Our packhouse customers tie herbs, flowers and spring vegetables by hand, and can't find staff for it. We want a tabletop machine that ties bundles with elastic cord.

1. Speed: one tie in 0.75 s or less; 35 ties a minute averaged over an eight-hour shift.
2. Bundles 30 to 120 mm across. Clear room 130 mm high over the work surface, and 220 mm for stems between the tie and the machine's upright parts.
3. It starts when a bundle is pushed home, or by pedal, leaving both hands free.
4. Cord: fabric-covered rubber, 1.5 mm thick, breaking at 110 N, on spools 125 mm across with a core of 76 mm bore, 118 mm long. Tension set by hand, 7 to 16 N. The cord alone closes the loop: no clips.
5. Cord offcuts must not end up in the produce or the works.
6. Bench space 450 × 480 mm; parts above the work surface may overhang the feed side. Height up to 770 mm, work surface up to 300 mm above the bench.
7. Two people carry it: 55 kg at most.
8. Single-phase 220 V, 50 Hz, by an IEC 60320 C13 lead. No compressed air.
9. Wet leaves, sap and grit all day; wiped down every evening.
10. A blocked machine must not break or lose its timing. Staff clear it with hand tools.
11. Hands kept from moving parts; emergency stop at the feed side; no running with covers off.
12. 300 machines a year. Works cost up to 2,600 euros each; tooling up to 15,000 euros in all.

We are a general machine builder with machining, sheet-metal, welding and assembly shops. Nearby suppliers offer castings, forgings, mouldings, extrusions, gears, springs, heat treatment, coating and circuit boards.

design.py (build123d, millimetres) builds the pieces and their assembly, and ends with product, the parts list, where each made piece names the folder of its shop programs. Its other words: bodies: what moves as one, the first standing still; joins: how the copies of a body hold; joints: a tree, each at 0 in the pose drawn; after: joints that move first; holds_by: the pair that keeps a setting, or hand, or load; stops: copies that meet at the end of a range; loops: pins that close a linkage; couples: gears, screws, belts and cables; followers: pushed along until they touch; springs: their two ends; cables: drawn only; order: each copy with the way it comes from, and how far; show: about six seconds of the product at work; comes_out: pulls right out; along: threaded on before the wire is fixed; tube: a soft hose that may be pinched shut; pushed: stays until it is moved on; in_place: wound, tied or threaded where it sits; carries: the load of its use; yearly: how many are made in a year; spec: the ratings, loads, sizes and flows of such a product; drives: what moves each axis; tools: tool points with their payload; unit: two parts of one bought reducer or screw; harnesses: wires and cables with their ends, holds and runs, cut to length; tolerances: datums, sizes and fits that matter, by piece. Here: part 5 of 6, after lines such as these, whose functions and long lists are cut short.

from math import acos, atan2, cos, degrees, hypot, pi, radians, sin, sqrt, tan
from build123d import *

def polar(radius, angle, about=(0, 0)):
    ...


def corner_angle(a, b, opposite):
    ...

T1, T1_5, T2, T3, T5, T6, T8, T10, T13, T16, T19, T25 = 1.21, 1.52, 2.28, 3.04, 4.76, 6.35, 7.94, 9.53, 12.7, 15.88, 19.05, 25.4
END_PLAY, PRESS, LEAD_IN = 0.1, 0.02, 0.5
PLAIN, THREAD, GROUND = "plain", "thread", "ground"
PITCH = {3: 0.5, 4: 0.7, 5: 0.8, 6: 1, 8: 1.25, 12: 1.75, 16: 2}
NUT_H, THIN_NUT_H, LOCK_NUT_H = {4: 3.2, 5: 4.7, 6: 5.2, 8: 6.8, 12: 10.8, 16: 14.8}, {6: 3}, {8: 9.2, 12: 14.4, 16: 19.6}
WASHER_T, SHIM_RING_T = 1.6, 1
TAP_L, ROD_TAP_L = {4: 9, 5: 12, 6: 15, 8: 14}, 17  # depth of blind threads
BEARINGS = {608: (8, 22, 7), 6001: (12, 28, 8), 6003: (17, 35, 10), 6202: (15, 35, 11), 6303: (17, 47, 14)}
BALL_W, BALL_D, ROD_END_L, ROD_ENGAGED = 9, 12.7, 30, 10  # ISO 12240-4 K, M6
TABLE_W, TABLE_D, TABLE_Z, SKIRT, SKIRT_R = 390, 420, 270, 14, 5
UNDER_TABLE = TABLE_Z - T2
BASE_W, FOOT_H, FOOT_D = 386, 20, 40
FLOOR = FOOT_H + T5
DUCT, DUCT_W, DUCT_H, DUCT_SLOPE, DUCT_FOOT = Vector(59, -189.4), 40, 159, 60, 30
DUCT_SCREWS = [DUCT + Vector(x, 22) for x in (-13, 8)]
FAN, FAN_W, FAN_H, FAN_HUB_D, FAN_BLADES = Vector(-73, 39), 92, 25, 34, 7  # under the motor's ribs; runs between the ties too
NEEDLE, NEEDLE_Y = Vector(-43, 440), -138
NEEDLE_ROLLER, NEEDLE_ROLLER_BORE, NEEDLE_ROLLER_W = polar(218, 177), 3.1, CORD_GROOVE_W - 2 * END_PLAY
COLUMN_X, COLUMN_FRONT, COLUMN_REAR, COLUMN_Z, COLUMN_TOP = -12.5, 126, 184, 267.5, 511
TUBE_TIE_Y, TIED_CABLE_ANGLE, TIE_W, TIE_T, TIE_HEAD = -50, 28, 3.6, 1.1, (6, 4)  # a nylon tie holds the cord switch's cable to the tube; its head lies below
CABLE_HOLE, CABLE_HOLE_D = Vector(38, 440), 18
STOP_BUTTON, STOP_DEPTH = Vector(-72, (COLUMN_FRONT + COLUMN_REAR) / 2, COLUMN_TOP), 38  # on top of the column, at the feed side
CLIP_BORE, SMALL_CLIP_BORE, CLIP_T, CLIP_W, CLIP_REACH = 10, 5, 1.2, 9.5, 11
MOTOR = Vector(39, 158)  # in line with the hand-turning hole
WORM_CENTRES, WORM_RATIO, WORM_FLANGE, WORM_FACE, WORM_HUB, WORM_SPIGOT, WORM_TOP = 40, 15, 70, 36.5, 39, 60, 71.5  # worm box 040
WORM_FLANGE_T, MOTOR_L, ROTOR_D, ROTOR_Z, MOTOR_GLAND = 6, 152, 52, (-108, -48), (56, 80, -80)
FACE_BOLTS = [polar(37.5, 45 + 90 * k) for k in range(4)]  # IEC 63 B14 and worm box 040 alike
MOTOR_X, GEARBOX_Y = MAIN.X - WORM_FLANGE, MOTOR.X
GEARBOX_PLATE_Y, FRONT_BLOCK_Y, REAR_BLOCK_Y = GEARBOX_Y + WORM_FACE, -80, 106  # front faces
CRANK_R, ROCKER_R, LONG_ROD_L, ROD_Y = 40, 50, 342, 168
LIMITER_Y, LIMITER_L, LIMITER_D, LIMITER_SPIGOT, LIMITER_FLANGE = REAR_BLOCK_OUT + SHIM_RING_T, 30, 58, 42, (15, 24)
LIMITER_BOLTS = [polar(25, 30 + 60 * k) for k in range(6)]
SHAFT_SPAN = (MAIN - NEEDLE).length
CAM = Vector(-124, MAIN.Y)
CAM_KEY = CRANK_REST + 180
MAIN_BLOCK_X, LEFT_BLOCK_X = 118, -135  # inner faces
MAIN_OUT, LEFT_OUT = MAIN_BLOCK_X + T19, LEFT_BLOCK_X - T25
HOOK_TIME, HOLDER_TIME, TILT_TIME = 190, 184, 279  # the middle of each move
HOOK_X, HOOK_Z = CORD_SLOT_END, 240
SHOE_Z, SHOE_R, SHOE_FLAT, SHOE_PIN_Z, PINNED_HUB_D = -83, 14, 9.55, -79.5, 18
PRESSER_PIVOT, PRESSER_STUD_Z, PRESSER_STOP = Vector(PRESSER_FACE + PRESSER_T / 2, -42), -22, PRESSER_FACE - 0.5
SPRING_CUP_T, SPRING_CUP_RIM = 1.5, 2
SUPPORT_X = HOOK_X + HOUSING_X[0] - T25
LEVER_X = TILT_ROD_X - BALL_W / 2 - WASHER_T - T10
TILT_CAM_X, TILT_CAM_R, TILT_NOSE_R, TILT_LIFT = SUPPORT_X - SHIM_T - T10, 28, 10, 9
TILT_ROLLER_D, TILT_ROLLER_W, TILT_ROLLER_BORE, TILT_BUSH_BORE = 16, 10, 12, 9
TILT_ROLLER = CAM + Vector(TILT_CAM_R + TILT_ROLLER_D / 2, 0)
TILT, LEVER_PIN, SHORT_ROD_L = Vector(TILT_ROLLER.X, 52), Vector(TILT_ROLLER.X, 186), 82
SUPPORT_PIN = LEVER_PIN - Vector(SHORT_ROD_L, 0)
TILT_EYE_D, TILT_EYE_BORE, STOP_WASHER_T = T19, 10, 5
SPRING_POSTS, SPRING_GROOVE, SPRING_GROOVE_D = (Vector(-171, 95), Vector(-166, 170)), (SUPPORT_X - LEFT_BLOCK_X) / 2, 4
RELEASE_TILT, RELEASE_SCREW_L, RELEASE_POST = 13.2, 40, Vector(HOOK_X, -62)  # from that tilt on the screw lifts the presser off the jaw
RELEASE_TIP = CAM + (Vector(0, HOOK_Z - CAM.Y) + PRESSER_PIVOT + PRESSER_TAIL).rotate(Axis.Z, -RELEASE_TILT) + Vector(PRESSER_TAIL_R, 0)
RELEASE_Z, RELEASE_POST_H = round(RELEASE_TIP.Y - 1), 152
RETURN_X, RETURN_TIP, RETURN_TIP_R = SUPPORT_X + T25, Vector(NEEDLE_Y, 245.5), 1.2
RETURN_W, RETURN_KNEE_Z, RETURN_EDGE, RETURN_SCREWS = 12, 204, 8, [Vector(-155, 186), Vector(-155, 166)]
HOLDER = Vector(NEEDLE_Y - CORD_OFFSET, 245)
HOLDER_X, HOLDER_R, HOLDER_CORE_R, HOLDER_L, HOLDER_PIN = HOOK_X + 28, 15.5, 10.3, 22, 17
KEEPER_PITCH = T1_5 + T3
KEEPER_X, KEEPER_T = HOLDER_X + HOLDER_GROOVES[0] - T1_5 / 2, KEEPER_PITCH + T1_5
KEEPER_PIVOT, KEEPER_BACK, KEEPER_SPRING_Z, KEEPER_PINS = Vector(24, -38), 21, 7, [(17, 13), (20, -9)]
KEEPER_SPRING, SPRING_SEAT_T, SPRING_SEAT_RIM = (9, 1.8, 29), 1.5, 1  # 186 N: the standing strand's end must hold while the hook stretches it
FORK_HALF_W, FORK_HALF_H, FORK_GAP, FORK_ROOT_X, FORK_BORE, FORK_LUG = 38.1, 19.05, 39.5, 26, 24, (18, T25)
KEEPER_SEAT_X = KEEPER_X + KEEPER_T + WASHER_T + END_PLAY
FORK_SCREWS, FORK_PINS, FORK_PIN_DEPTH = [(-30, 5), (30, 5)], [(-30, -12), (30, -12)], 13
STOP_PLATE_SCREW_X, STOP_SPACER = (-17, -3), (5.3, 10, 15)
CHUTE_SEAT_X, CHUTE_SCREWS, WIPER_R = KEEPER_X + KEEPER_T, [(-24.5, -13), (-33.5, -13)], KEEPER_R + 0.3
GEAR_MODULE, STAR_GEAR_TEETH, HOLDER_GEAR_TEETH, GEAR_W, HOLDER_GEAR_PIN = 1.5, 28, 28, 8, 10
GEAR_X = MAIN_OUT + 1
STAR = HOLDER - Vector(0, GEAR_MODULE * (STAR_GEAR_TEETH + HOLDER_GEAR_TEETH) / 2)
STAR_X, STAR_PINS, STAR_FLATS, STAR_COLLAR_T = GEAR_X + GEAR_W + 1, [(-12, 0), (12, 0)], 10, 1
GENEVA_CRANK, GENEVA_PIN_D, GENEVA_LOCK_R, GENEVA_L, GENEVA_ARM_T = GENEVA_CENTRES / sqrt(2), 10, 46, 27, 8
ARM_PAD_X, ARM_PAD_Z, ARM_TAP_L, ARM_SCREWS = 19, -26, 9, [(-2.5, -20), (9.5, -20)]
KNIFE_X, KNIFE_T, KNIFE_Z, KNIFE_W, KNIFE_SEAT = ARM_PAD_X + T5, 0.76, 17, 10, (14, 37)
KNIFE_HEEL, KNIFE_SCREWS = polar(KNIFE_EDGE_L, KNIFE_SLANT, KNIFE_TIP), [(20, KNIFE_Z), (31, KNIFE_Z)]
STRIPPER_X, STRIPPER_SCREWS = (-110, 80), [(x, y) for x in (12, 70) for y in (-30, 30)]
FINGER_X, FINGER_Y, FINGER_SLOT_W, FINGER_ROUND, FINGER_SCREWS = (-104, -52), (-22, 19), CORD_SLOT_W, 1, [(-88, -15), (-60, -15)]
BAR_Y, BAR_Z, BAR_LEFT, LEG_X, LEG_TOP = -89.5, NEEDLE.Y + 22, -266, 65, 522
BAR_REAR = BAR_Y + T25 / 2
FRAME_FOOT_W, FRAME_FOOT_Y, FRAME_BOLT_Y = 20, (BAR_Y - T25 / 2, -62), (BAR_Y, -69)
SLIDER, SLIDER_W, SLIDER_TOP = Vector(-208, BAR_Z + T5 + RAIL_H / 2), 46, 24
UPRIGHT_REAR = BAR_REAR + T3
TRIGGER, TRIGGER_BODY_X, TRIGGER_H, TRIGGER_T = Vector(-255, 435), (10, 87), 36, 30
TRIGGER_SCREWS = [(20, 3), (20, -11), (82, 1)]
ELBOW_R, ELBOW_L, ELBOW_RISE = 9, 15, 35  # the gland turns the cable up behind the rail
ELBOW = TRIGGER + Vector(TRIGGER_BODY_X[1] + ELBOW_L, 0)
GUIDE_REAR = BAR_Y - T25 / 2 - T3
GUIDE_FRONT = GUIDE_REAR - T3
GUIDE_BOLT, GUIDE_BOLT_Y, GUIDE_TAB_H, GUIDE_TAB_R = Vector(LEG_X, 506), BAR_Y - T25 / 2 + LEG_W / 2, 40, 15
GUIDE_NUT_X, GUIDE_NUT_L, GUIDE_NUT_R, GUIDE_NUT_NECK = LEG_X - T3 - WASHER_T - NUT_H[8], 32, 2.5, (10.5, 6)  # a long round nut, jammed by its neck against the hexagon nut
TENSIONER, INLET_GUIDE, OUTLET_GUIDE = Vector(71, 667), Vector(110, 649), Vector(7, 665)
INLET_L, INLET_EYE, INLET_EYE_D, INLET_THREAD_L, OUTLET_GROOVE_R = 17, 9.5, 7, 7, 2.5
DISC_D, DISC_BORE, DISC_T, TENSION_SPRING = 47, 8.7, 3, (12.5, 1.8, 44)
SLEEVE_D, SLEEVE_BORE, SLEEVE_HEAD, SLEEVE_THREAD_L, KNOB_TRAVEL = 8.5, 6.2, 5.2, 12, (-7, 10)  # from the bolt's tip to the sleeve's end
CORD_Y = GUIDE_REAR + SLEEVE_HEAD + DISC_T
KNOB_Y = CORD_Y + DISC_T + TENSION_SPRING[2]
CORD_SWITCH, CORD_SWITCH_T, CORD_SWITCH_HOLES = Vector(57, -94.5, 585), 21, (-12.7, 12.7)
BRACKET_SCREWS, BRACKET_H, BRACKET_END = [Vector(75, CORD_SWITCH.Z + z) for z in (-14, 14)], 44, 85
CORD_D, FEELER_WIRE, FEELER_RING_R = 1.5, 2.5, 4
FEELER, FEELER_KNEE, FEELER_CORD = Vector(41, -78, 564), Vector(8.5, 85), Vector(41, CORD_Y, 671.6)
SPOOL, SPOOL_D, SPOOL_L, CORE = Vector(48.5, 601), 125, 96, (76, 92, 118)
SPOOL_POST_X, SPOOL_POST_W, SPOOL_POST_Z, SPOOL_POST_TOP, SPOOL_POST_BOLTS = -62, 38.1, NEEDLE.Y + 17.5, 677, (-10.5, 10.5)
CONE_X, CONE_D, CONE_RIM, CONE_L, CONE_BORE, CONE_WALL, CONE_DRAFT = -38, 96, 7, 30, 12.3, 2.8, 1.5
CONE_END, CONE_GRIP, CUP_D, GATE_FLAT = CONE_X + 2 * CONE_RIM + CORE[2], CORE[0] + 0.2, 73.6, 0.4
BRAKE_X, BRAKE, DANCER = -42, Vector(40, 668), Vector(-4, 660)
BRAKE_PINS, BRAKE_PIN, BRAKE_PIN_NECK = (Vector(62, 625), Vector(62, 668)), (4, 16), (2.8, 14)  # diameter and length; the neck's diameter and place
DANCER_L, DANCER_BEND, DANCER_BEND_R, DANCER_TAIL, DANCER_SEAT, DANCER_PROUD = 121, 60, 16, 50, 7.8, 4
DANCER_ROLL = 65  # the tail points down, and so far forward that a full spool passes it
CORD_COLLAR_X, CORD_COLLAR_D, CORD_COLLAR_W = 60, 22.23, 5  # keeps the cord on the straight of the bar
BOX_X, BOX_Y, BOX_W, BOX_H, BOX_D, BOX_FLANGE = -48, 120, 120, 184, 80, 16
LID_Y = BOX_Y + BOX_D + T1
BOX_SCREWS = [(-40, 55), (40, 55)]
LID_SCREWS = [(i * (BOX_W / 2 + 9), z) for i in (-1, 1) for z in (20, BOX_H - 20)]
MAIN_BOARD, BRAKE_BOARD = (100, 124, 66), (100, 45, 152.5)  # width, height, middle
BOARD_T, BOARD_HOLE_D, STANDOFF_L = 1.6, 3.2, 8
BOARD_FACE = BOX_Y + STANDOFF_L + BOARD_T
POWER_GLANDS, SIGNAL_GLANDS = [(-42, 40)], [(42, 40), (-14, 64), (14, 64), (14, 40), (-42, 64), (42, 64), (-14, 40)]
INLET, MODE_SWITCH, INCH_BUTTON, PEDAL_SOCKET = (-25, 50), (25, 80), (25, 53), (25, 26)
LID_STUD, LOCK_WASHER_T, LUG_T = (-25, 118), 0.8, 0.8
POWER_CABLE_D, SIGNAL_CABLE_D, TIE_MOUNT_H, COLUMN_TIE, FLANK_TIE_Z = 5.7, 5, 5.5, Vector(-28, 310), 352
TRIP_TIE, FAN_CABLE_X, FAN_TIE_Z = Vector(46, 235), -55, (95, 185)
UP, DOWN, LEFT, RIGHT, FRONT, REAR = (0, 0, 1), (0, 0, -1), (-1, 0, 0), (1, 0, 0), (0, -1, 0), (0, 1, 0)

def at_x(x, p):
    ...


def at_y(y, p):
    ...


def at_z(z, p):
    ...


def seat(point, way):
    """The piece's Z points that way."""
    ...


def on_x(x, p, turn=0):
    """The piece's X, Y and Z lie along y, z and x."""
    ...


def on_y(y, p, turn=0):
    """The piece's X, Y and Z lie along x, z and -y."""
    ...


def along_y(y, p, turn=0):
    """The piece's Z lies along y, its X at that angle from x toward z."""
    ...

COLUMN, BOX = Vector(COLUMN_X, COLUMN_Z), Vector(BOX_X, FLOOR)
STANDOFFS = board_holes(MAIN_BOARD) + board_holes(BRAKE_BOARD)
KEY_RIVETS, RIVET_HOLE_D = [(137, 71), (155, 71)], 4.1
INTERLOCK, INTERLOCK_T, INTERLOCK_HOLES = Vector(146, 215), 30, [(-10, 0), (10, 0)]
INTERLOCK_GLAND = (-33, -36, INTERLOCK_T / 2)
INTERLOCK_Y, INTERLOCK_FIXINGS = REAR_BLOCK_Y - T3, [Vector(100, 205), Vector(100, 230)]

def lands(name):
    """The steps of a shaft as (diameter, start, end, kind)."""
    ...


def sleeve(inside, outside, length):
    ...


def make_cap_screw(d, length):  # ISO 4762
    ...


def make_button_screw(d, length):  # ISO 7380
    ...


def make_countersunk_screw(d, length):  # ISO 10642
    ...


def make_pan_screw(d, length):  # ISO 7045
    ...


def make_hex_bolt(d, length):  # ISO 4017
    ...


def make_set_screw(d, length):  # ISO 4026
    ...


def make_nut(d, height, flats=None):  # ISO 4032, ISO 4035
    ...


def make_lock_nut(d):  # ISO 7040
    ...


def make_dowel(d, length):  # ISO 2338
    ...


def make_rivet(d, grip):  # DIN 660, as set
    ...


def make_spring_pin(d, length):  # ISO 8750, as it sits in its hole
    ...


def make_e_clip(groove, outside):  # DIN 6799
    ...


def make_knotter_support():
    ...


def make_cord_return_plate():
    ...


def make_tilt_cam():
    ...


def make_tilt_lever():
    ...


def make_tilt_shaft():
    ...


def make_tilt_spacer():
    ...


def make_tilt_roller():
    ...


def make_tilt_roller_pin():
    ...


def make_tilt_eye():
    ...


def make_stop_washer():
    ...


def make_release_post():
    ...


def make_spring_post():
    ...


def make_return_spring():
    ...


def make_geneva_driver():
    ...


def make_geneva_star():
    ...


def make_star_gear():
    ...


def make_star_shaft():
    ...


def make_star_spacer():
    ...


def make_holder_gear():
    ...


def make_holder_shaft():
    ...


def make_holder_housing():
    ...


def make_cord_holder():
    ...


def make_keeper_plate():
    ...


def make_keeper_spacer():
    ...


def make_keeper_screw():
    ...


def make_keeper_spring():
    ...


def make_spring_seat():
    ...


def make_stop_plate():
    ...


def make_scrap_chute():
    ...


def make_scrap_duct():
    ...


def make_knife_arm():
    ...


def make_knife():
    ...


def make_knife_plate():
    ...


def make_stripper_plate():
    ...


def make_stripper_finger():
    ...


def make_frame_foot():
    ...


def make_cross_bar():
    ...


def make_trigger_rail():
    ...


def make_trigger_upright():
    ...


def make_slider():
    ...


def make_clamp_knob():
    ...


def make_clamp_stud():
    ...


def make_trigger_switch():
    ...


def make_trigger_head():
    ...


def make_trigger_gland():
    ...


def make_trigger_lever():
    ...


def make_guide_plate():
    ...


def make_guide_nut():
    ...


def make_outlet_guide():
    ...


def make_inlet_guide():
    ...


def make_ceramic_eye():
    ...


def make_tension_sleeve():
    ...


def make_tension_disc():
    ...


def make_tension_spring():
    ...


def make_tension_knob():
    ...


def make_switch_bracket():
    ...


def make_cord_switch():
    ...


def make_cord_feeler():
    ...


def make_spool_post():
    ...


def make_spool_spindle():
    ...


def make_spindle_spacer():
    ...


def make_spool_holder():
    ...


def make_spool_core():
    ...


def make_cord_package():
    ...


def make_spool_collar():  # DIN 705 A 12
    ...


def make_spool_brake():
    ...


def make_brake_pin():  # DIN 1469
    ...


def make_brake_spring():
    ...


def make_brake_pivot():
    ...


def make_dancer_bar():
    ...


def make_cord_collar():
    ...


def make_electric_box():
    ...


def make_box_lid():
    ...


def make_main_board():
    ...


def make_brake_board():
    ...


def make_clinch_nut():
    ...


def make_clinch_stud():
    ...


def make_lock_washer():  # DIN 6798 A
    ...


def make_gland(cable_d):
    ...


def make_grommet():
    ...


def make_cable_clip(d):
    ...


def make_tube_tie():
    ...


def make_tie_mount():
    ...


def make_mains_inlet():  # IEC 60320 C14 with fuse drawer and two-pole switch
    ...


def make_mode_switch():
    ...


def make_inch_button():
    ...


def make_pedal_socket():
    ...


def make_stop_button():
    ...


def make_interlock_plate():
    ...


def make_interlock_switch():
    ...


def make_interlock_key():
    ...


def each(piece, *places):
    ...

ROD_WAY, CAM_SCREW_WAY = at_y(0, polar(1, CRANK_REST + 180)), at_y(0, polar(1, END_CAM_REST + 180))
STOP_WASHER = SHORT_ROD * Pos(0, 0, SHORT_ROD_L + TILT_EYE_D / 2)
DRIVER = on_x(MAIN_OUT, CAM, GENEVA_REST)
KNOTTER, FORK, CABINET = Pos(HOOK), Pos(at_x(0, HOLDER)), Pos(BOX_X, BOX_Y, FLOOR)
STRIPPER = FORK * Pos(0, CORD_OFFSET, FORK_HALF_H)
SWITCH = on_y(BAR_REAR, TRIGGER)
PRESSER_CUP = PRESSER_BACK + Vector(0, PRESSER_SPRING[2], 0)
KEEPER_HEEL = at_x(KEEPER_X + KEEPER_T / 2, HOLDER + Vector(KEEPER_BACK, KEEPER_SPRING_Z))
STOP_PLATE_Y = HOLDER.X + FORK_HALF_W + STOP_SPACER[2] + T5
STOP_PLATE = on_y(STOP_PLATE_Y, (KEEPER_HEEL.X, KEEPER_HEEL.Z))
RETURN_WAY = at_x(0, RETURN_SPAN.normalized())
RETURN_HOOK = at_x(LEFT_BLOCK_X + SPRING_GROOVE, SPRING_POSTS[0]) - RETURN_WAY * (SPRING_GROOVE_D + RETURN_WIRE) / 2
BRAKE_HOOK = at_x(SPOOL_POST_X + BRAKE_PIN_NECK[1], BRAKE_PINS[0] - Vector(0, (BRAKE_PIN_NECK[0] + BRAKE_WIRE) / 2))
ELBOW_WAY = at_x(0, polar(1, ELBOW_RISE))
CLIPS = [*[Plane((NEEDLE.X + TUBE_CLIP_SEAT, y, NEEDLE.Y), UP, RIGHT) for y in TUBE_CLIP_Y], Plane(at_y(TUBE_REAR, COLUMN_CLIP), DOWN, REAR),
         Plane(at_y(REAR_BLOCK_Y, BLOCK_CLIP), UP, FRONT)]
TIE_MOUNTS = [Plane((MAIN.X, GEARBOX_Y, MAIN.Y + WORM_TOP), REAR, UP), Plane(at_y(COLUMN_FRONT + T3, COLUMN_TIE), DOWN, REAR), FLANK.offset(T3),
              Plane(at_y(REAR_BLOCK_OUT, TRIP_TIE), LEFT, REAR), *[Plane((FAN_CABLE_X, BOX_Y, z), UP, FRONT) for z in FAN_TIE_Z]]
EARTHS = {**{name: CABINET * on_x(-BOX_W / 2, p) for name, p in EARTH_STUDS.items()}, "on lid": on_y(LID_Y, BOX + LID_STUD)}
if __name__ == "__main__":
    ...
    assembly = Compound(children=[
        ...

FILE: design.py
        *each(make_nut(5, NUT_H[5]), *[seat(PRESSER_CUP, REAR) * Pos(0, 0, SPRING_CUP_T + k * NUT_H[5]) for k in range(2)]),  # Presser nut

        on_x(SUPPORT_X, CAM) * make_knotter_support(),  # Knotter support-1
        on_x(RETURN_X, CAM) * make_cord_return_plate(),  # Cord return plate-1
        *each(make_button_screw(5, 12), *[on_x(RETURN_X + T3, p) for p in RETURN_SCREWS]),  # Return plate screw
        on_x(TILT_CAM_X, CAM, -TILT_TIME) * make_tilt_cam(),  # Tilt cam-1
        on_x(LEVER_X, TILT) * make_tilt_lever(),  # Tilt lever-1
        on_x(LEFT_OUT, TILT) * make_tilt_shaft(),  # Tilt shaft-1
        on_x(LEFT_OUT + 11, TILT) * make_tilt_spacer(),  # Tilt spacer-1
        on_x(LEVER_X + T10 + 2 * END_PLAY, TILT_ROLLER) * make_tilt_roller(),  # Tilt roller-1
        on_x(LEVER_X + T10 + 2 * END_PLAY, TILT_ROLLER) * sleeve(TILT_BUSH_BORE, TILT_ROLLER_BORE, TILT_ROLLER_W),  # Roller bush-1
        on_x(LEVER_X + T10, TILT_ROLLER) * make_tilt_roller_pin(),  # Tilt roller pin-1
        on_x(SUPPORT_X, SUPPORT_PIN) * Rot(180, 0, 0) * make_tilt_eye(),  # Tilt eye-1
        STOP_WASHER * make_stop_washer(),  # Stop washer-1
        *each(make_spring_post(), on_x(LEFT_BLOCK_X, SPRING_POSTS[0], 90), Pos(at_x(SUPPORT_X, SPRING_POSTS[1])) * Rot(0, -90, 0)),  # Spring post
        Plane(RETURN_HOOK, RIGHT, RETURN_WAY).location * Rot(0, 0, -90) * make_return_spring(),  # Return spring-1

        DRIVER * make_geneva_driver(),  # Geneva driver-1
        DRIVER * Pos(GENEVA_CRANK, 0, GENEVA_L - 16) * make_dowel(GENEVA_PIN_D, 16),  # Geneva pin-1
        on_x(STAR_X, STAR) * make_geneva_star(),  # Geneva star-1
        on_x(GEAR_X, STAR) * make_star_gear(),  # Star gear-1
        *each(make_dowel(5, 16), *[on_x(GEAR_X + 0.5, STAR + p) for p in STAR_PINS]),  # Star pin
        on_x(MAIN_BLOCK_X, STAR) * make_star_shaft(),  # Star shaft-1
        on_x(MAIN_BLOCK_X + 7, STAR) * make_star_spacer(),  # Star spacer-1
        on_x(STAR_X + T8, STAR) * make_lock_nut(8),  # Star nut-1
        on_x(MAIN_BLOCK_X, HOLDER) * make_holder_gear(),  # Holder gear-1
        on_x(0, HOLDER) * make_holder_shaft(),  # Holder shaft-1
        on_x(HOLDER_X, HOLDER) * make_cord_holder(),  # Cord holder-1
        *each(make_spring_pin(3, PINNED_HUB_D), *[FORK * Pos(x, 0, -PINNED_HUB_D / 2) for x in (HOLDER_X + HOLDER_PIN, MAIN_BLOCK_X + HOLDER_GEAR_PIN)]),  # Holder pin
        FORK * make_holder_housing(),  # Holder housing-1
        *each(make_dowel(6, 30), *[on_x(MAIN_OUT - 30, HOLDER + p) for p in FORK_PINS]),  # Housing dowel
        *each(make_keeper_plate(), *[on_x(KEEPER_X + k * KEEPER_PITCH, HOLDER) for k in range(2)]),  # Keeper plate
        on_x(KEEPER_X + T1_5, HOLDER) * make_keeper_spacer(),  # Keeper spacer-1
        *each(make_dowel(2, 6), *[on_x(KEEPER_X, HOLDER + p) for p in KEEPER_PINS]),  # Keeper pin
        on_x(KEEPER_SEAT_X - WASHER_T, HOLDER + KEEPER_PIVOT) * sleeve(6.4, 12, WASHER_T),  # Keeper washer-1
        seat(at_x(KEEPER_SEAT_X, HOLDER + KEEPER_PIVOT), LEFT) * make_keeper_screw(),  # Keeper screw-1
        seat(KEEPER_HEEL, REAR) * make_keeper_spring(),  # Keeper spring-1
        STOP_PLATE * make_stop_plate(),  # Stop plate-1
        *each(sleeve(*STOP_SPACER), *[on_y(STOP_PLATE_Y - T5, (x, KEEPER_HEEL.Z)) for x in STOP_PLATE_SCREW_X]),  # Stop spacer
        *each(make_cap_screw(5, 30), *[along_y(STOP_PLATE_Y, (x, KEEPER_HEEL.Z)) for x in STOP_PLATE_SCREW_X]),  # Spacer screw
        seat(KEEPER_HEEL, REAR) * Pos(0, 0, KEEPER_SPRING[2]) * make_spring_seat(),  # Spring seat-1
        seat(KEEPER_HEEL, REAR) * Pos(0, 0, KEEPER_SPRING[2] + SPRING_SEAT_T + 16) * make_set_screw(6, 16),  # Keeper adjuster-1
        STOP_PLATE * Pos(0, 0, -THIN_NUT_H[6]) * make_nut(6, THIN_NUT_H[6]),  # Adjuster nut-1
        Pos(at_z(FLOOR, RELEASE_POST)) * make_release_post(),  # Release post-1
        along_y(RELEASE_TIP.X + RELEASE_SCREW_L, (HOOK_X, RELEASE_Z)) * make_set_screw(6, RELEASE_SCREW_L),  # Release screw-1
        along_y(RELEASE_POST.Y + T19 / 2, (HOOK_X, RELEASE_Z)) * make_nut(6, THIN_NUT_H[6]),  # Adjuster nut-2
        on_x(CHUTE_SEAT_X - T1_5, HOLDER) * make_scrap_chute(),  # Scrap chute-1
        *each(make_button_screw(4, 8), *[seat(at_x(CHUTE_SEAT_X - T1_5, HOLDER + p), LEFT) for p in CHUTE_SCREWS]),  # Chute screw
        on_y(DUCT.Y, (DUCT.X, FLOOR)) * make_scrap_duct(),  # Scrap duct-1
        *each(make_button_screw(5, 8), *[Pos(at_z(FLOOR + T1_5, p)) for p in DUCT_SCREWS]),  # Duct screw
        KNOTTER * on_x(ARM_PAD_X, (0, 0)) * make_knife_arm(),  # Knife arm-1
        *each(make_button_screw(5, 12), *[KNOTTER * on_x(KNIFE_X, p) for p in ARM_SCREWS]),  # Arm screw
        KNOTTER * on_x(KNIFE_X, (0, 0)) * make_knife(),  # Knife-1
        KNOTTER * on_x(KNIFE_X + KNIFE_T, (0, 0)) * make_knife_plate(),  # Knife plate-1
        *each(make_countersunk_screw(4, 10), *[KNOTTER * on_x(KNIFE_X + KNIFE_T + T3, p) for p in KNIFE_SCREWS]),  # Knife screw
        FORK * Pos(0, 0, FORK_HALF_H) * make_stripper_plate(),  # Stripper plate-1
        *each(make_countersunk_screw(5, 12), *[FORK * Pos(*p, FORK_HALF_H + T3) for p in STRIPPER_SCREWS]),  # Stripper screw
        STRIPPER * make_stripper_finger(),  # Stripper finger-1
        *each(make_countersunk_screw(4, 8), *[STRIPPER * Pos(*p, T3) for p in FINGER_SCREWS]),  # Finger screw

        Pos(NEEDLE.X, BAR_Y, BAR_Z - T5) * make_frame_foot(),  # Frame foot-1
        Pos(NEEDLE.X, FRAME_BOLT_Y[0], BAR_Z + T5) * make_countersunk_screw(6, 16),  # Frame screw-1
        Pos(NEEDLE.X, FRAME_BOLT_Y[1], BAR_Z) * make_hex_bolt(6, 10),  # Frame bolt-1
        on_y(BAR_Y, (NEEDLE.X, BAR_Z)) * make_cross_bar(),  # Cross bar-1
        on_y(BAR_REAR, (0, SLIDER.Y)) * make_trigger_rail(),  # Trigger rail-1
        on_y(UPRIGHT_REAR, SLIDER) * make_trigger_upright(),  # Trigger upright-1
        on_y(BAR_REAR - T3, SLIDER) * make_slider(),  # Slider-1
        along_y(UPRIGHT_REAR, SLIDER) * make_clamp_knob(),  # Clamp knob-1
        along_y(UPRIGHT_REAR, SLIDER) * make_clamp_stud(),  # Clamp stud-1
        SWITCH * make_trigger_switch(),  # Trigger switch-1
        SWITCH * make_trigger_head(),  # Trigger head-1
        Plane(at_y(BAR_REAR - TRIGGER_T / 2, ELBOW - Vector(ELBOW_L, 0)), ELBOW_WAY, RIGHT).location * make_trigger_gland(),  # Trigger gland-1
        SWITCH * make_trigger_lever(),  # Trigger rod-1
        *each(make_pan_screw(4, 35), *[SWITCH * Pos(*p, TRIGGER_T) for p in TRIGGER_SCREWS]),  # Switch screw

        on_y(GUIDE_REAR, GUIDE_BOLT) * make_guide_plate(),  # Guide plate-1
        on_x(LEG_X + T5, (GUIDE_BOLT_Y, GUIDE_BOLT.Y)) * make_hex_bolt(8, 30),  # Guide bolt-1
        seat((LEG_X - T3, GUIDE_BOLT_Y, GUIDE_BOLT.Y), LEFT) * sleeve(8.4, 16, WASHER_T),  # Guide washer-1
        seat((GUIDE_NUT_X + NUT_H[8], GUIDE_BOLT_Y, GUIDE_BOLT.Y), LEFT) * make_nut(8, NUT_H[8]),  # Guide clamp nut-1
        seat((GUIDE_NUT_X, GUIDE_BOLT_Y, GUIDE_BOLT.Y), LEFT) * make_guide_nut(),  # Guide nut-1
        along_y(GUIDE_REAR, OUTLET_GUIDE) * make_outlet_guide(),  # Outlet guide-1
        along_y(GUIDE_REAR, INLET_GUIDE) * make_inlet_guide(),  # Inlet guide-1
        seat(at_y(GUIDE_REAR + INLET_EYE, INLET_GUIDE + Vector(T13 / 2, 0)), LEFT) * make_ceramic_eye(),  # Ceramic eye-1
        *each(make_button_screw(6, 8), *[on_y(GUIDE_FRONT, p) for p in (OUTLET_GUIDE, INLET_GUIDE)]),  # Guide screw
        on_y(GUIDE_FRONT, TENSIONER) * make_hex_bolt(6, 65),  # Tension bolt-1
        along_y(GUIDE_REAR, TENSIONER) * make_tension_sleeve(),  # Tension sleeve-1
        *each(make_tension_disc(), on_y(CORD_Y, TENSIONER), along_y(CORD_Y, TENSIONER)),  # Tension disc
        along_y(CORD_Y + DISC_T, TENSIONER) * make_tension_spring(),  # Tension spring-1
        along_y(KNOB_Y, TENSIONER, 14) * make_tension_knob(),  # Tension knob-1
        Pos(CORD_SWITCH) * make_switch_bracket(),  # Switch bracket-1
        *each(make_button_screw(5, 8), *[on_y(GUIDE_FRONT - T3, p) for p in BRACKET_SCREWS]),  # Bracket screw
        Pos(CORD_SWITCH) * make_cord_switch(),  # Cord switch-1
        on_x(FEELER.X, (FEELER.Y, FEELER.Z)) * make_cord_feeler(),  # Cord feeler-1
        *each(make_pan_screw(4, 25), *[seat(CORD_SWITCH + Vector(-CORD_SWITCH_T, 0, z), LEFT) for z in CORD_SWITCH_HOLES]),  # Cord switch screw

        Pos(SPOOL_POST_X, SPOOL.X, SPOOL_POST_Z) * make_spool_post(),  # Spool post-1
        *each(make_hex_bolt(6, 10), *[Pos(NEEDLE.X, SPOOL.X + y, SPOOL_POST_Z + T5) for y in SPOOL_POST_BOLTS]),  # Spool post bolt
        on_x(SPOOL_POST_X + T5, SPOOL) * make_spool_spindle(),  # Spool spindle-1
        on_x(SPOOL_POST_X + T5, SPOOL) * make_spindle_spacer(),  # Spindle spacer-1
        on_x(SPOOL_POST_X - WASHER_T, SPOOL) * sleeve(8.4, 16, WASHER_T),  # Spindle washer-1
        seat(at_x(SPOOL_POST_X - WASHER_T, SPOOL), LEFT) * make_nut(8, NUT_H[8]),  # Spindle nut-1
        *each(make_spool_holder(), on_x(CONE_X, SPOOL), seat(at_x(CONE_END, SPOOL), LEFT)),  # Spool holder
        on_x(CONE_X + CONE_RIM, SPOOL) * make_spool_core(),  # Spool core-1
        on_x((CONE_X + CONE_END - SPOOL_L) / 2, SPOOL) * make_cord_package(),  # Cord package-1
        on_x(CONE_END + 0.2, SPOOL) * make_spool_collar(),  # Spool collar-1
        Pos(CONE_END + 6.2, SPOOL.X, SPOOL.Y + 12) * make_set_screw(6, 6),  # Collar screw-1
        on_x(BRAKE_X, BRAKE) * make_spool_brake(),  # Spool brake-1
        on_x(SPOOL_POST_X + T5, BRAKE) * make_brake_pivot(),  # Brake pivot-1
        seat(at_x(SPOOL_POST_X, BRAKE), LEFT) * make_nut(6, NUT_H[6]),  # Brake nut-1
        on_x(BRAKE_X + T13 + END_PLAY, BRAKE, -90) * make_e_clip(6, 12),  # Brake clip-1
        Pos(at_x(BRAKE_X - DANCER_PROUD, DANCER)) * Rot(DANCER_ROLL, 0, 0) * make_dancer_bar(),  # Dancer bar-1
        seat(at_x(CORD_COLLAR_X + CORD_COLLAR_W, DANCER), LEFT) * make_cord_collar(),  # Cord collar-1
        *each(make_brake_pin(), on_x(SPOOL_POST_X, BRAKE_PINS[0]), seat(at_x(BRAKE_HOOK.X + BRAKE_PIN_NECK[1], BRAKE_PINS[1]), LEFT)),  # Brake pin
        Pos(BRAKE_HOOK) * Rot(0, 0, -90) * make_brake_spring(),  # Brake spring-1

        CABINET * make_electric_box(),  # Electric box-1
        *each(make_button_screw(5, 8), *[CABINET * Pos(*p, T1) for p in BOX_SCREWS]),  # Box screw
        *each(sleeve(3, 4.2, STANDOFF_L), *[along_y(BOX_Y, BOX + p) for p in STANDOFFS]),  # Standoff
        along_y(BOX_Y + STANDOFF_L, BOX + Vector(0, MAIN_BOARD[2]), 180) * make_main_board(),  # Main board-1
        along_y(BOX_Y + STANDOFF_L, BOX + Vector(0, BRAKE_BOARD[2]), 180) * make_brake_board(),  # Brake board-1
        *each(make_pan_screw(3, 6), *[along_y(BOARD_FACE, BOX + p) for p in STANDOFFS]),  # Board screw
        *each(make_gland(POWER_CABLE_D), *[CABINET * Pos(*p, BOX_H) for p in POWER_GLANDS]),  # Power gland
        *each(make_gland(SIGNAL_CABLE_D), *[CABINET * Pos(*p, BOX_H) for p in SIGNAL_GLANDS]),  # Signal gland
        *each(make_nut(12, 3, 15), *[CABINET * seat(at_z(BOX_H - T1, p), DOWN) for p in POWER_GLANDS + SIGNAL_GLANDS]),  # Gland nut
        *each(make_clinch_stud(), *EARTHS.values()),  # Earth stud
        *each(Pos(0, 0, T1) * make_lock_washer(), *EARTHS.values()),  # Earth washer
        *each(Pos(0, 0, T1 + LOCK_WASHER_T + LUG_T) * make_nut(4, NUT_H[4]), *EARTHS.values()),  # Earth nut
        *each(make_clinch_nut(), *[on_y(BOX_Y + BOX_D - T1, BOX + p) for p in LID_SCREWS]),  # Clinch nut
        on_y(LID_Y, BOX) * make_box_lid(),  # Box lid-1
        *each(make_button_screw(4, 8), *[along_y(LID_Y, BOX + p) for p in LID_SCREWS]),  # Lid screw
        along_y(LID_Y, BOX + INLET, 180) * make_mains_inlet(),  # Mains inlet-1
        along_y(LID_Y, BOX + MODE_SWITCH) * make_mode_switch(),  # Mode switch-1
        along_y(LID_Y, BOX + INCH_BUTTON) * make_inch_button(),  # Inch button-1
        along_y(LID_Y, BOX + PEDAL_SOCKET) * make_pedal_socket(),  # Pedal socket-1
        *each(make_nut(16, 3, 19), *[on_y(LID_Y - T1, BOX + p) for p in (INCH_BUTTON, PEDAL_SOCKET)]),  # Panel nut
        along_y(COLUMN_FRONT - T1, CABLE_HOLE) * make_grommet(),  # Grommet-1
        CLIPS[0].location * make_cable_clip(SMALL_CLIP_BORE),  # Small clip-1
        on_y(TUBE_TIE_Y, NEEDLE) * make_tube_tie(),  # Tube tie-1
        *each(make_cable_clip(CLIP_BORE), *[clip.location for clip in CLIPS[1:]]),  # Cable clip
        *each(make_button_screw(4, 8), *[clip.offset(2 * CLIP_T).location for clip in CLIPS]),  # Clip screw
        *each(make_tie_mount(), *[mount.location for mount in TIE_MOUNTS]),  # Tie mount
        Pos(STOP_BUTTON) * make_stop_button(),  # Emergency stop-1
        seat(at_z(COLUMN_TOP - T3, STOP_BUTTON), DOWN) * make_nut(22, 5, 27),  # Stop nut-1
        on_y(REAR_BLOCK_Y, INTERLOCK) * make_interlock_plate(),  # Interlock plate-1
        *each(make_cap_screw(5, 12), *[on_y(INTERLOCK_Y, p) for p in INTERLOCK_FIXINGS]),  # Plate screw
        on_y(INTERLOCK_Y, INTERLOCK) * make_interlock_switch(),  # Interlock switch-1
        *each(make_pan_screw(4, 35), *[on_y(INTERLOCK_Y - INTERLOCK_T, INTERLOCK + p) for p in INTERLOCK_HOLES]),  # Switch screw
        Pos(INTERLOCK.X, INTERLOCK_Y - INTERLOCK_T / 2, UNDER_TABLE) * make_interlock_key(),  # Interlock key-1
        *each(make_rivet(4, T2 + T3), *[Pos(*p, TABLE_Z) for p in KEY_RIVETS]),  # Key rivet
    ])


# ---------------------------------------------------------------- Product
def made(material, finish, *names, **more):
    return {name: {"folder": name.lower().replace(" ", "_"), "material": material, "finish": finish, **more} for name in names}


def thread(male, d, start, end, pitch=None):
    return {"male": male, "d": d, "pitch": pitch or PITCH[d], "from": list(Vector(start)), "to": list(Vector(end))}


def axial(male, d, z0, z1, pitch=None):
    return [thread(male, d, (0, 0, z0), (0, 0, z1), pitch)]


def shaft_threads(name):
    return [thread(True, d, (0, 0, start), (0, 0, end)) for d, start, end, kind in lands(name) if kind == THREAD]


def unit(name, material, finish, grams, **more):
    return {"bought": name, "material": material, "finish": finish, "grams": grams, **more}


def copies(name, first, last=None):
    return [f"{name}-{k}" for k in (range(first, last + 1) if last else range(1, first + 1))]


def named(*items):
    """Copies by name; a name without a number is the first copy."""
    flat = [n for item in items for n in ([item] if isinstance(item, str) else item)]
    return [n if n.startswith("@") or n.rpartition("-")[2].isdigit() else f"{n}-1" for n in flat]


def rings(number, k):
    return [f"Inner ring {number}-{k}", f"Outer ring {number}-{k}"]


def first(*items):
    return [{"put": named(*items)}]


def put(way, travel, *items):
    """One step for each item, all from the same side."""
    return [{"put": named(item), "from": list(Vector(way)), "travel": travel} for item in items]


def led(item, *path, **more):
    return [{"put": named(item), "path": [list(move) for move in path], **more}]


def group(name, *steps):
    return [{"group": name, "steps": sum(steps, [])}]


def joined(how, host, *items):
    return [[copy, *named(host), how] for copy in named(*items)]


def hinge(name, on, at, axis, **more):
    return {"name": name, "type": "hinge", "on": on, "moves": name, "at": list(at), "axis": list(axis), **more}


def lead(on, at, out, by="lead", **more):
    return {"on": on, "by": by, "at": list(at), "out": out, **more}


def behind_lid(on, place, depth, by, pitch):
    return lead(on, at_y(LID_Y - depth, BOX + place), FRONT, by, row=LEFT, pitch=pitch)


def plug(reference, board="Main board-1"):
    return {"board": board, "ref": reference, "keyed": f"coding pins and a marker {reference}", "fitted_in_place": True}


def earth(name, out):
    lug = Plane(EARTHS[name]).offset(T1 + LOCK_WASHER_T)
    return lead(f"Earth stud-{list(EARTHS).index(name) + 1}", lug.origin, out, "ring M4", row=list(lug.z_dir))


def in_box(x, y, z):
    return list(CABINET.position + Vector(x, y, z))


def jacket_end(at, along):
    return {"by": "strip", "at": list(at), "along": along}


def clips(*numbers):
    kinds = [("Small clip-1", SMALL_CLIP_BORE), *[(copy, CLIP_BORE) for copy in copies("Cable clip", 3)]]
    return {f"c{k}": {"by": copy, "at": list(clip.from_local_coords((CLIP_REACH, 0, d / 2 + CLIP_T))), "along": list(clip.y_dir)}
            for k, (clip, (copy, d)) in enumerate(zip(CLIPS, kinds), 1) if k in numbers}


def tied(k, bundle_d):
    mount = TIE_MOUNTS[k - 1]
    return {"tie": f"Tie mount-{k}", "at": list(mount.offset(TIE_MOUNT_H + bundle_d / 2).origin), "along": list(mount.x_dir)}


def gland(kind, k):
    place = {"Power": POWER_GLANDS, "Signal": SIGNAL_GLANDS}[kind][k - 1]
    return {"by": f"{kind} gland-{k}", "at": in_box(*place, BOX_H + 17), "along": DOWN}


def cable(kind, d, start, end, amps, *nets):
    cores = [[net, str(k), str(k), WIRE_COLOURS[net] if amps == MOTOR_AMPS else ("brown", "blue", "black", "white")[k - 1], amps] for k, net in enumerate(nets, 1)]
    return {"kind": kind, "d": d, "from": start, "to": end, "cores": cores}


def mains_wire(net, start, end):
    return [net, start, end, "0.75 mm2 " + WIRE_COLOURS[net], MOTOR_AMPS]


def signal_wire(net, start, end):
    return [net, start, end, "AWG24 " + WIRE_COLOURS[net], 0.05]


S235, C45, CASE_STEEL, ALUMINIUM, STAINLESS = "mild steel S235", "steel C45", "case-hardening steel 16MnCr5", "aluminium 6061-T6", "stainless steel 304"
FREE_STEEL = "free-cutting steel 11SMnPb30"
BLUE, WHITE, ZINC = "#17265e paint", "#e6e0d2 paint", "zinc steel"
PLATED = ("ISO7380", "ISO10642", "ISO4762", "ISO7045", "ISO4017")
MOTOR_NAME = "single-phase capacitor motor IEC 63 B14, 220 V 50 Hz 180 W 1400 rpm, air-over (IC 418), with thermal cut-out"
GEARBOX_NAME = "worm gearbox 040, 15:1, input IEC 63 B14"
LIMITER_NAME = "ball-detent torque limiter, one position a turn, set to 15 N m, bore 17 keyed"
TRIGGER_NAME = "rotary limit switch with rod lever and spring return, 90 degrees each way, switching one way, 250 V 6 A"
FEELER_NAME = "microswitch with wire lever and terminal cover, 250 V 15 A"
ROD_END_THREAD = [thread(False, 6, (ROD_END_L, 0, 0), (ROD_END_L - 14, 0, 0))]
MAIN_KEY_WAY, CAM_KEY_WAY = -ROD_WAY, at_x(0, polar(1, CAM_KEY))
NEEDLE_EYE = at_y(NEEDLE_Y, polar((T6 + CORD_D) / 2, 225, NEEDLE + NEEDLE_ROLLER))
KNOB_RANGE = [360 * end / PITCH[6] for end in KNOB_TRAVEL]
TIES_A_MINUTE, MOTOR_AMPS = 1400 / WORM_RATIO, 1.6
RATED_TORQUE, STALL_TORQUE = 15, 26  # N m at the main shaft: 1.23 at the motor, 15:1, 82% efficient
CORD_PULL, CORD_BREAK = 40, 110  # N: with the tension knob run down, and when the cord snaps
NEEDLE_SWING = corner_angle(SHAFT_SPAN, ROCKER_R, LONG_ROD_L + CRANK_R) - corner_angle(SHAFT_SPAN, ROCKER_R, LONG_ROD_L - CRANK_R)
WIRE_COLOURS = {"L": "brown", "U": "brown", "BRAKE": "black", "N": "blue", "PE": "green-yellow",
                "+12V": "red", "GND": "black", "ROD": "white", "PEDAL": "yellow", "TRIGGER": "grey", "CALL": "orange", "DRIVE": "violet"}
TRIGGER_LEAD = at_y(BAR_REAR - TRIGGER_T / 2, ELBOW) + ELBOW_WAY * ELBOW_L

MOTOR_LEAD = (on_x(MOTOR_X, MOTOR) * Pos(MOTOR_GLAND)).position
INTERLOCK_LEAD = (on_y(INTERLOCK_Y, INTERLOCK) * Pos(INTERLOCK_GLAND)).position
STOP_LEAD = at_z(COLUMN_TOP - STOP_DEPTH, STOP_BUTTON)
FAN_LEAD = Vector(FAN_CABLE_X, FAN.Y + FAN_W / 2, FLOOR + FAN_H - 2)

product = {
    "name": "Tabletop bundle tying machine",
    "yearly": 300,
    "pieces": {
        **made("steel DC01", BLUE, "Front panel", "Rear panel", "Left panel", "Right panel", "Face plate"),
        **made("steel DC01", WHITE, "Column cover"),
        **made(S235, WHITE, "Column deck", "Column shell", "Column cap", "Shaft tube", "Tube flange"),
        **made(S235, ZINC, "Base plate", "Backing plate", "Sensor plate", "Trip bracket", "Interlock plate", "Frame foot", "Cross bar", "Trigger rail",
               "Trigger upright", "Slider", "Guide plate", "Switch bracket", "Spool post", "Spindle spacer", "Dancer bar", "Tilt lever", "Knife arm"),
        **made(S235, ZINC, "Stop plate", threads=axial(False, 6, 0, T5)),
        **made("galvanised steel DX51D", ZINC, "Electric box", "Box lid"),
        **made(STAINLESS, "stainless steel", "Table", "Needle", "Stripper plate", "Stripper finger", "Knife plate", "Keeper plate", "Keeper spacer", "Scrap chute", "Scrap duct"),
        **made("stainless steel 303", "stainless steel", "Needle hub", "Needle cap", "Outlet guide", "Inlet guide", "Tension sleeve", "Tension disc"),
        **made("stainless steel 420", "stainless steel", "Knotter hook", "Knotter jaw", "Jaw roller pin", "Presser", "Cord holder", "Knife"),
        **made(ALUMINIUM, "aluminium", "Corner post", "Release post", "Pillar", "Gearbox plate", "Front block", "Rear block", "Main block"),
        **made(ALUMINIUM, "aluminium", "Left block", threads=[thread(False, 5, *[at_z(T25 - d, SPRING_POSTS[0] - CAM) for d in (0, TAP_L[5])])]),
        **made(ALUMINIUM, "aluminium", "Knotter support", threads=[thread(False, 5, *[at_z(d, SPRING_POSTS[1] - CAM) for d in (0, TAP_L[5])])]),
        **made(ALUMINIUM, "aluminium", "Holder housing", threads=[thread(False, 5, *[at_x(KEEPER_SEAT_X + d, KEEPER_PIVOT) for d in (0, TAP_L[5])])]),
        **made(C45, "steel", "Main shaft", "Cam shaft", "Needle shaft", "Tilt shaft", "Star shaft", "Holder shaft", "Presser shaft"),
        **made(C45, "blackened steel", "Crank", "Rocker", "End cam", "Geneva driver", "Geneva star", "Lock rim", "Drive wheel", "Star gear", "Holder gear"),
        **made(CASE_STEEL, "blackened steel", "Gear sector", "Hook pinion", "Lock shoe", "Tilt cam", "Tilt roller", "Tilt roller pin", "Tilt eye", "Jaw roller"),
        **made("ductile iron", "blackened steel", "Knotter housing", threads=[thread(False, 5, *[(0, PRESSER_STOP - d, PRESSER_STUD_Z) for d in (0, 9.5)])]),
        **made(FREE_STEEL, ZINC, "Presser stud", threads=shaft_threads("Presser stud")),
        **made(S235, "blackened steel", "Front spacer", "Rear spacer", "Shim", "Cam spacer", "Support spacer", "Wheel spacer", "Long spacer", "Mitre spacer", "Tilt spacer", "Star spacer"),
        **made(FREE_STEEL, ZINC, "Short tie rod", "Long tie rod", "Needle rod", "End washer", "Spring cup", "Spring seat"),
        **made(FREE_STEEL, "yellow zinc steel", "Guide nut"),
        **made(FREE_STEEL, ZINC, "Spool spindle", "Brake pivot"),
        **made(FREE_STEEL, ZINC, "Tilt rod", threads=shaft_threads("Tilt rod")),
        **made(FREE_STEEL, ZINC, "Stop washer", threads=axial(False, 6, 0, STOP_WASHER_T)),
        **made(FREE_STEEL, ZINC, "Spring post", threads=shaft_threads("Spring post")),
        **made(FREE_STEEL, ZINC, "Keeper screw", threads=shaft_threads("Keeper screw")),
        **made("spring steel", "steel", "Presser spring", "Return spring", "Keeper spring", "Tension spring", "Brake spring"),
        **made("phosphor bronze", "bronze", "Needle roller"),
        **made("PA6", "#eadfc0 plastic", "Spool holder"),
        **made("acetal (POM)", "white plastic", "Spool brake", "Cord collar"),
        **made("FR4", "green plastic", "Main board", "Brake board"),
        **made(STAINLESS, "stainless steel", "Cord return plate"),
        **{name: {"bought": size, **({"finish": ZINC} if size.startswith(PLATED) else {})} for size, *names in [
            ("ISO7380 M8x20", "Flange screw"), ("ISO7380 M8x16", "Base screw"), ("ISO7380 M6x10", "Panel screw"), ("ISO7380 M6x8", "Face plate screw", "Guide screw"),
            ("ISO7380 M6x35", "Housing screw"), ("ISO7380 M5x12", "Arm screw", "Return plate screw", "Retaining screw", "Trip screw"), ("ISO7380 M5x8", "Cover screw", "Bracket screw", "Box screw", "Duct screw"),
            ("ISO7380 M4x12", "Crank screw"), ("ISO7380 M4x8", "Lid screw", "Clip screw", "Chute screw"),
            ("ISO10642 M6x20", "Deck screw"), ("ISO10642 M6x16", "End screw", "Frame screw"), ("ISO10642 M6x35", "Needle screw"),
            ("ISO10642 M5x12", "Table screw", "Stripper screw"), ("ISO10642 M4x10", "Knife screw"), ("ISO10642 M4x8", "Finger screw"), ("ISO10642 M3x12", "Sector screw"),
            ("ISO4762 M8x30", "Block screw"), ("ISO4762 M6x25", "Gearbox screw"),
            ("ISO4762 M6x20", "Rod end screw"), ("ISO4762 M5x30", "Spacer screw"), ("ISO4762 M5x12", "Plate screw"), ("ISO4762 M4x16", "Rim screw"),
            ("ISO4017 M8x30", "Guide bolt"), ("ISO4017 M6x65", "Tension bolt"), ("ISO4017 M6x10", "Spool post bolt", "Frame bolt"), ("ISO4017 M5x12", "Motor bolt"), ("ISO4017 M5x8", "Grease plug"),
            ("ISO7045 M4x35", "Switch screw"), ("ISO7045 M4x30", "Fan screw"), ("ISO7045 M4x25", "Cord switch screw"), ("ISO7045 M3x6", "Board screw"),
            ("ISO4026 M6x40", "Release screw"), ("ISO4026 M6x16", "Keeper adjuster"), ("ISO4026 M6x8", "Cam set screw"), ("ISO4026 M6x6", "Collar screw"),
            ("ISO4032 M8", "Foot nut", "Spindle nut", "Guide clamp nut"), ("ISO4032 M6", "Brake nut"), ("ISO4032 M5", "Presser nut"), ("ISO7040 M8", "Star nut"),
            ("ISO7040 M16", "Cam shaft nut"), ("ISO4035 M6", "Rod nut", "Adjuster nut"),
            ("RIVET 4x5.32", "Key rivet"), ("ISO7089 M8", "Spindle washer", "Guide washer"), ("ISO7089 M6", "Rod end washer"), ("NYLON M6", "Keeper washer"),
            ("ISO2338 6x36", "Rocker pin"), ("ISO2338 6x30", "Housing dowel"), ("ISO2338 5x24", "Hub pin"), ("ISO2338 5x16", "Star pin"),
            ("ISO2338 3x12", "Sector pin"), ("ISO2338 3x8", "Needle tip pin"), ("ISO2338 2x8", "Bridge pin"), ("ISO2338 2x6", "Keeper pin"), ("DIN6799 4", "Presser clip"), ("DIN6799 6", "Brake clip"),
            ("STANDOFF M3x8", "Standoff"), ("CLINCH M4", "Clinch nut"), ("STUD M4x12", "Earth stud"), ("ISO4032 M4", "Earth nut"), ("GLAND M12", "Power gland", "Signal gland"),
            ("SWITCH rocker", "Mode switch"),
            *[(f"BEARING {n}", f"Inner ring {n}", f"Outer ring {n}") for n in BEARINGS],
        ] for name in names},
        "Motor case": unit(MOTOR_NAME, "aluminium", "grey paint", 3300, threads=[thread(False, 5, at_z(0, p), at_z(-9, p)) for p in FACE_BOLTS]),
        "Motor shaft": unit(MOTOR_NAME, "steel", "steel", 1100),
        "Fan": unit("axial fan 92 x 92 x 25, 12 V 1 W, 55 m3/h, with cable", "PA6", "black plastic", 90),
        "Gearbox case": unit(GEARBOX_NAME, "aluminium", "grey paint", 1400, threads=[thread(False, 6, at_z(-WORM_FACE, p), at_z(12 - WORM_FACE, p)) for p in FACE_BOLTS]),
        "Gearbox worm": unit(GEARBOX_NAME, "steel", "steel", 250),
        "Gearbox wheel": unit(GEARBOX_NAME, "steel", "steel", 650),
        "Torque bush": unit("polyurethane bush 5/8 inch x 26 x 5/8 inch, 90 Shore A", "rubber", "black rubber", 6),
        "Limiter hub": unit(LIMITER_NAME, "steel", "blackened steel", 330),
        "Limiter flange": unit(LIMITER_NAME, "steel", "blackened steel", 100, threads=[thread(False, 4, at_z(LIMITER_FLANGE[1], p), at_z(LIMITER_FLANGE[0] + 1, p)) for p in LIMITER_BOLTS]),
        "Shim ring": unit("shim ring DIN 988 17 x 24 x 1", "steel", "steel", 1.8),
        "Needle shim": unit("shim ring DIN 988 20 x 28 x 0.5", "steel", "steel", 1.2),
        "Retaining washer": unit("large washer ISO 7093 5.3 x 15 x 1.2", "steel", ZINC, 1.5),
        "Stop spacer": unit("spacer sleeve 5.3 x 10 x 15", "steel", ZINC, 6.6),
        "Brake pin": unit("grooved pin with neck DIN 1469 4 x 16", "steel", ZINC, 1.5),
        "Mitre gear": unit("mitre gear, module 2, 25 teeth, bore 17 keyed", "steel", "steel", 190),
        "Geneva pin": unit("hardened dowel pin ISO 8734 A 10 x 16", "steel", "steel", 10),
        "Needle bush": unit("bronze bush 20 x 26 x 16", "bronze", "bronze", 26),
        "Upper hook bush": unit("bronze bush 8 x 11 x 20", "bronze", "bronze", 7),
        "Lower hook bush": unit("bronze bush 8 x 11 x 12", "bronze", "bronze", 4),
        "Roller bush": unit("oiled sintered bronze bush 9 x 12 x 10", "bronze", "bronze", 3.5),
        "Presser bush": unit("bronze bush 5 x 7 x 6", "bronze", "bronze", 1),
        **{name: unit(f"parallel key DIN 6885 A {w} x {w} x {length}", "steel", "steel", grams) for name, w, length, grams in
           [("Gearbox key", 6, 50, 14), ("Needle key", 6, 20, 5), ("Hub key", 5, 18, 3.3), ("Crank key", 5, 22, 4), ("Cam key", 5, 8, 1.4)]},
        **{name: unit(f"coiled spring pin ISO 8750 {d} x {length}", "spring steel", "steel", grams) for name, d, length, grams in
           [("Holder pin", 3, 18, 0.7), ("Hook pin", 2, 18, 0.3), ("Jaw pin", 2.5, 10, 0.3)]},
        "Rod end": unit("rod end ISO 12240-4 K, M6 female", "steel", ZINC, 22, threads=ROD_END_THREAD),
        "Rod end ball": unit("rod end ISO 12240-4 K, M6 female", "steel", "steel", 5),
        "Left rod end": unit("rod end ISO 12240-4 K, M6 female left-hand", "steel", ZINC, 22, threads=ROD_END_THREAD),
        "Left rod end ball": unit("rod end ISO 12240-4 K, M6 female left-hand", "steel", "steel", 5),
        "Left rod nut": unit("thin nut M6 left-hand", "steel", ZINC, 1.4, threads=axial(False, 6, 0, THIN_NUT_H[6])),
        "Rubber foot": unit("rubber buffer 40 x 20 with M8 x 15 stud", "rubber", "black rubber", 45, threads=axial(True, 8, FOOT_H, FOOT_H + 15)),
        "Grease nipple": unit("grease nipple DIN 71412 A M6", "steel", ZINC, 3, threads=axial(True, 6, 0, -5)),
        "Clamp knob": unit("star knob 25 with M8 x 12 stud", "PA6", "black plastic", 5),
        "Clamp stud": unit("star knob 25 with M8 x 12 stud", "steel", ZINC, 13, threads=axial(True, 8, 0, -12)),
        "Tension knob": unit("wing knob 45 with M6 insert", "PA6", "black plastic", 12, threads=axial(False, 6, 0, 13)),
        "Ceramic eye": unit("ceramic eyelet 3.5 x 7 x 14", "ceramic", "white plastic", 2),
        "Spool collar": unit("shaft collar DIN 705 A 12", "steel", ZINC, 24, threads=[thread(False, 6, (0, 11, 6), (0, 6, 6))]),
        "Spool core": unit("spool of elastic cord on a 76 mm core", "PP", "#1c2a2c plastic", 110),
        "Cord package": unit("spool of elastic cord on a 76 mm core", "fabric", "#e9dfdc plastic", 420),
        "Trigger switch": unit(TRIGGER_NAME, "aluminium", "black paint", 150,
                               threads=[thread(False, 16, (x, 0, TRIGGER_T / 2), (x + d, 0, TRIGGER_T / 2), 1) for x, d in zip(TRIGGER_BODY_X, (4, -2))]),
        "Trigger head": unit(TRIGGER_NAME, "zinc", ZINC, 60, threads=[thread(True, 16, *[(TRIGGER_BODY_X[0] + d, 0, TRIGGER_T / 2) for d in (0, 4)], 1)]),
        "Trigger gland": unit(TRIGGER_NAME, "PA6", "light grey plastic", 8, threads=axial(True, 16, 0, -2, 1)),
        "Trigger rod": unit(TRIGGER_NAME, "aluminium", "stainless steel", 20),
        "Cord switch": unit(FEELER_NAME, "bakelite", "black plastic", 55),
        "Cord feeler": unit(FEELER_NAME, "steel", "blackened steel", 5),
        "End sensor": unit("inductive sensor M12 x 1, 4 mm, PNP normally open, 10 to 30 V", "brass", "chrome", 22, threads=axial(True, 12, 0, 38, 1)),
        "Sensor nut": unit("lock nut M12 x 1", "brass", "chrome", 4, threads=axial(False, 12, 0, 4, 1)),
        "Trip sensor": unit("inductive sensor M8 x 1, 2 mm, PNP normally open, 10 to 30 V", "brass", "chrome", 12, threads=axial(True, 8, 0, 30, 1)),
        "Trip nut": unit("lock nut M8 x 1", "brass", "chrome", 3, threads=axial(False, 8, 0, 4, 1)),
        "Grommet": unit("rubber grommet 10 for an 18 hole", "rubber", "black rubber", 2),
        "Small clip": unit("nylon cable P-clip 5", "PA6", "white plastic", 0.5),
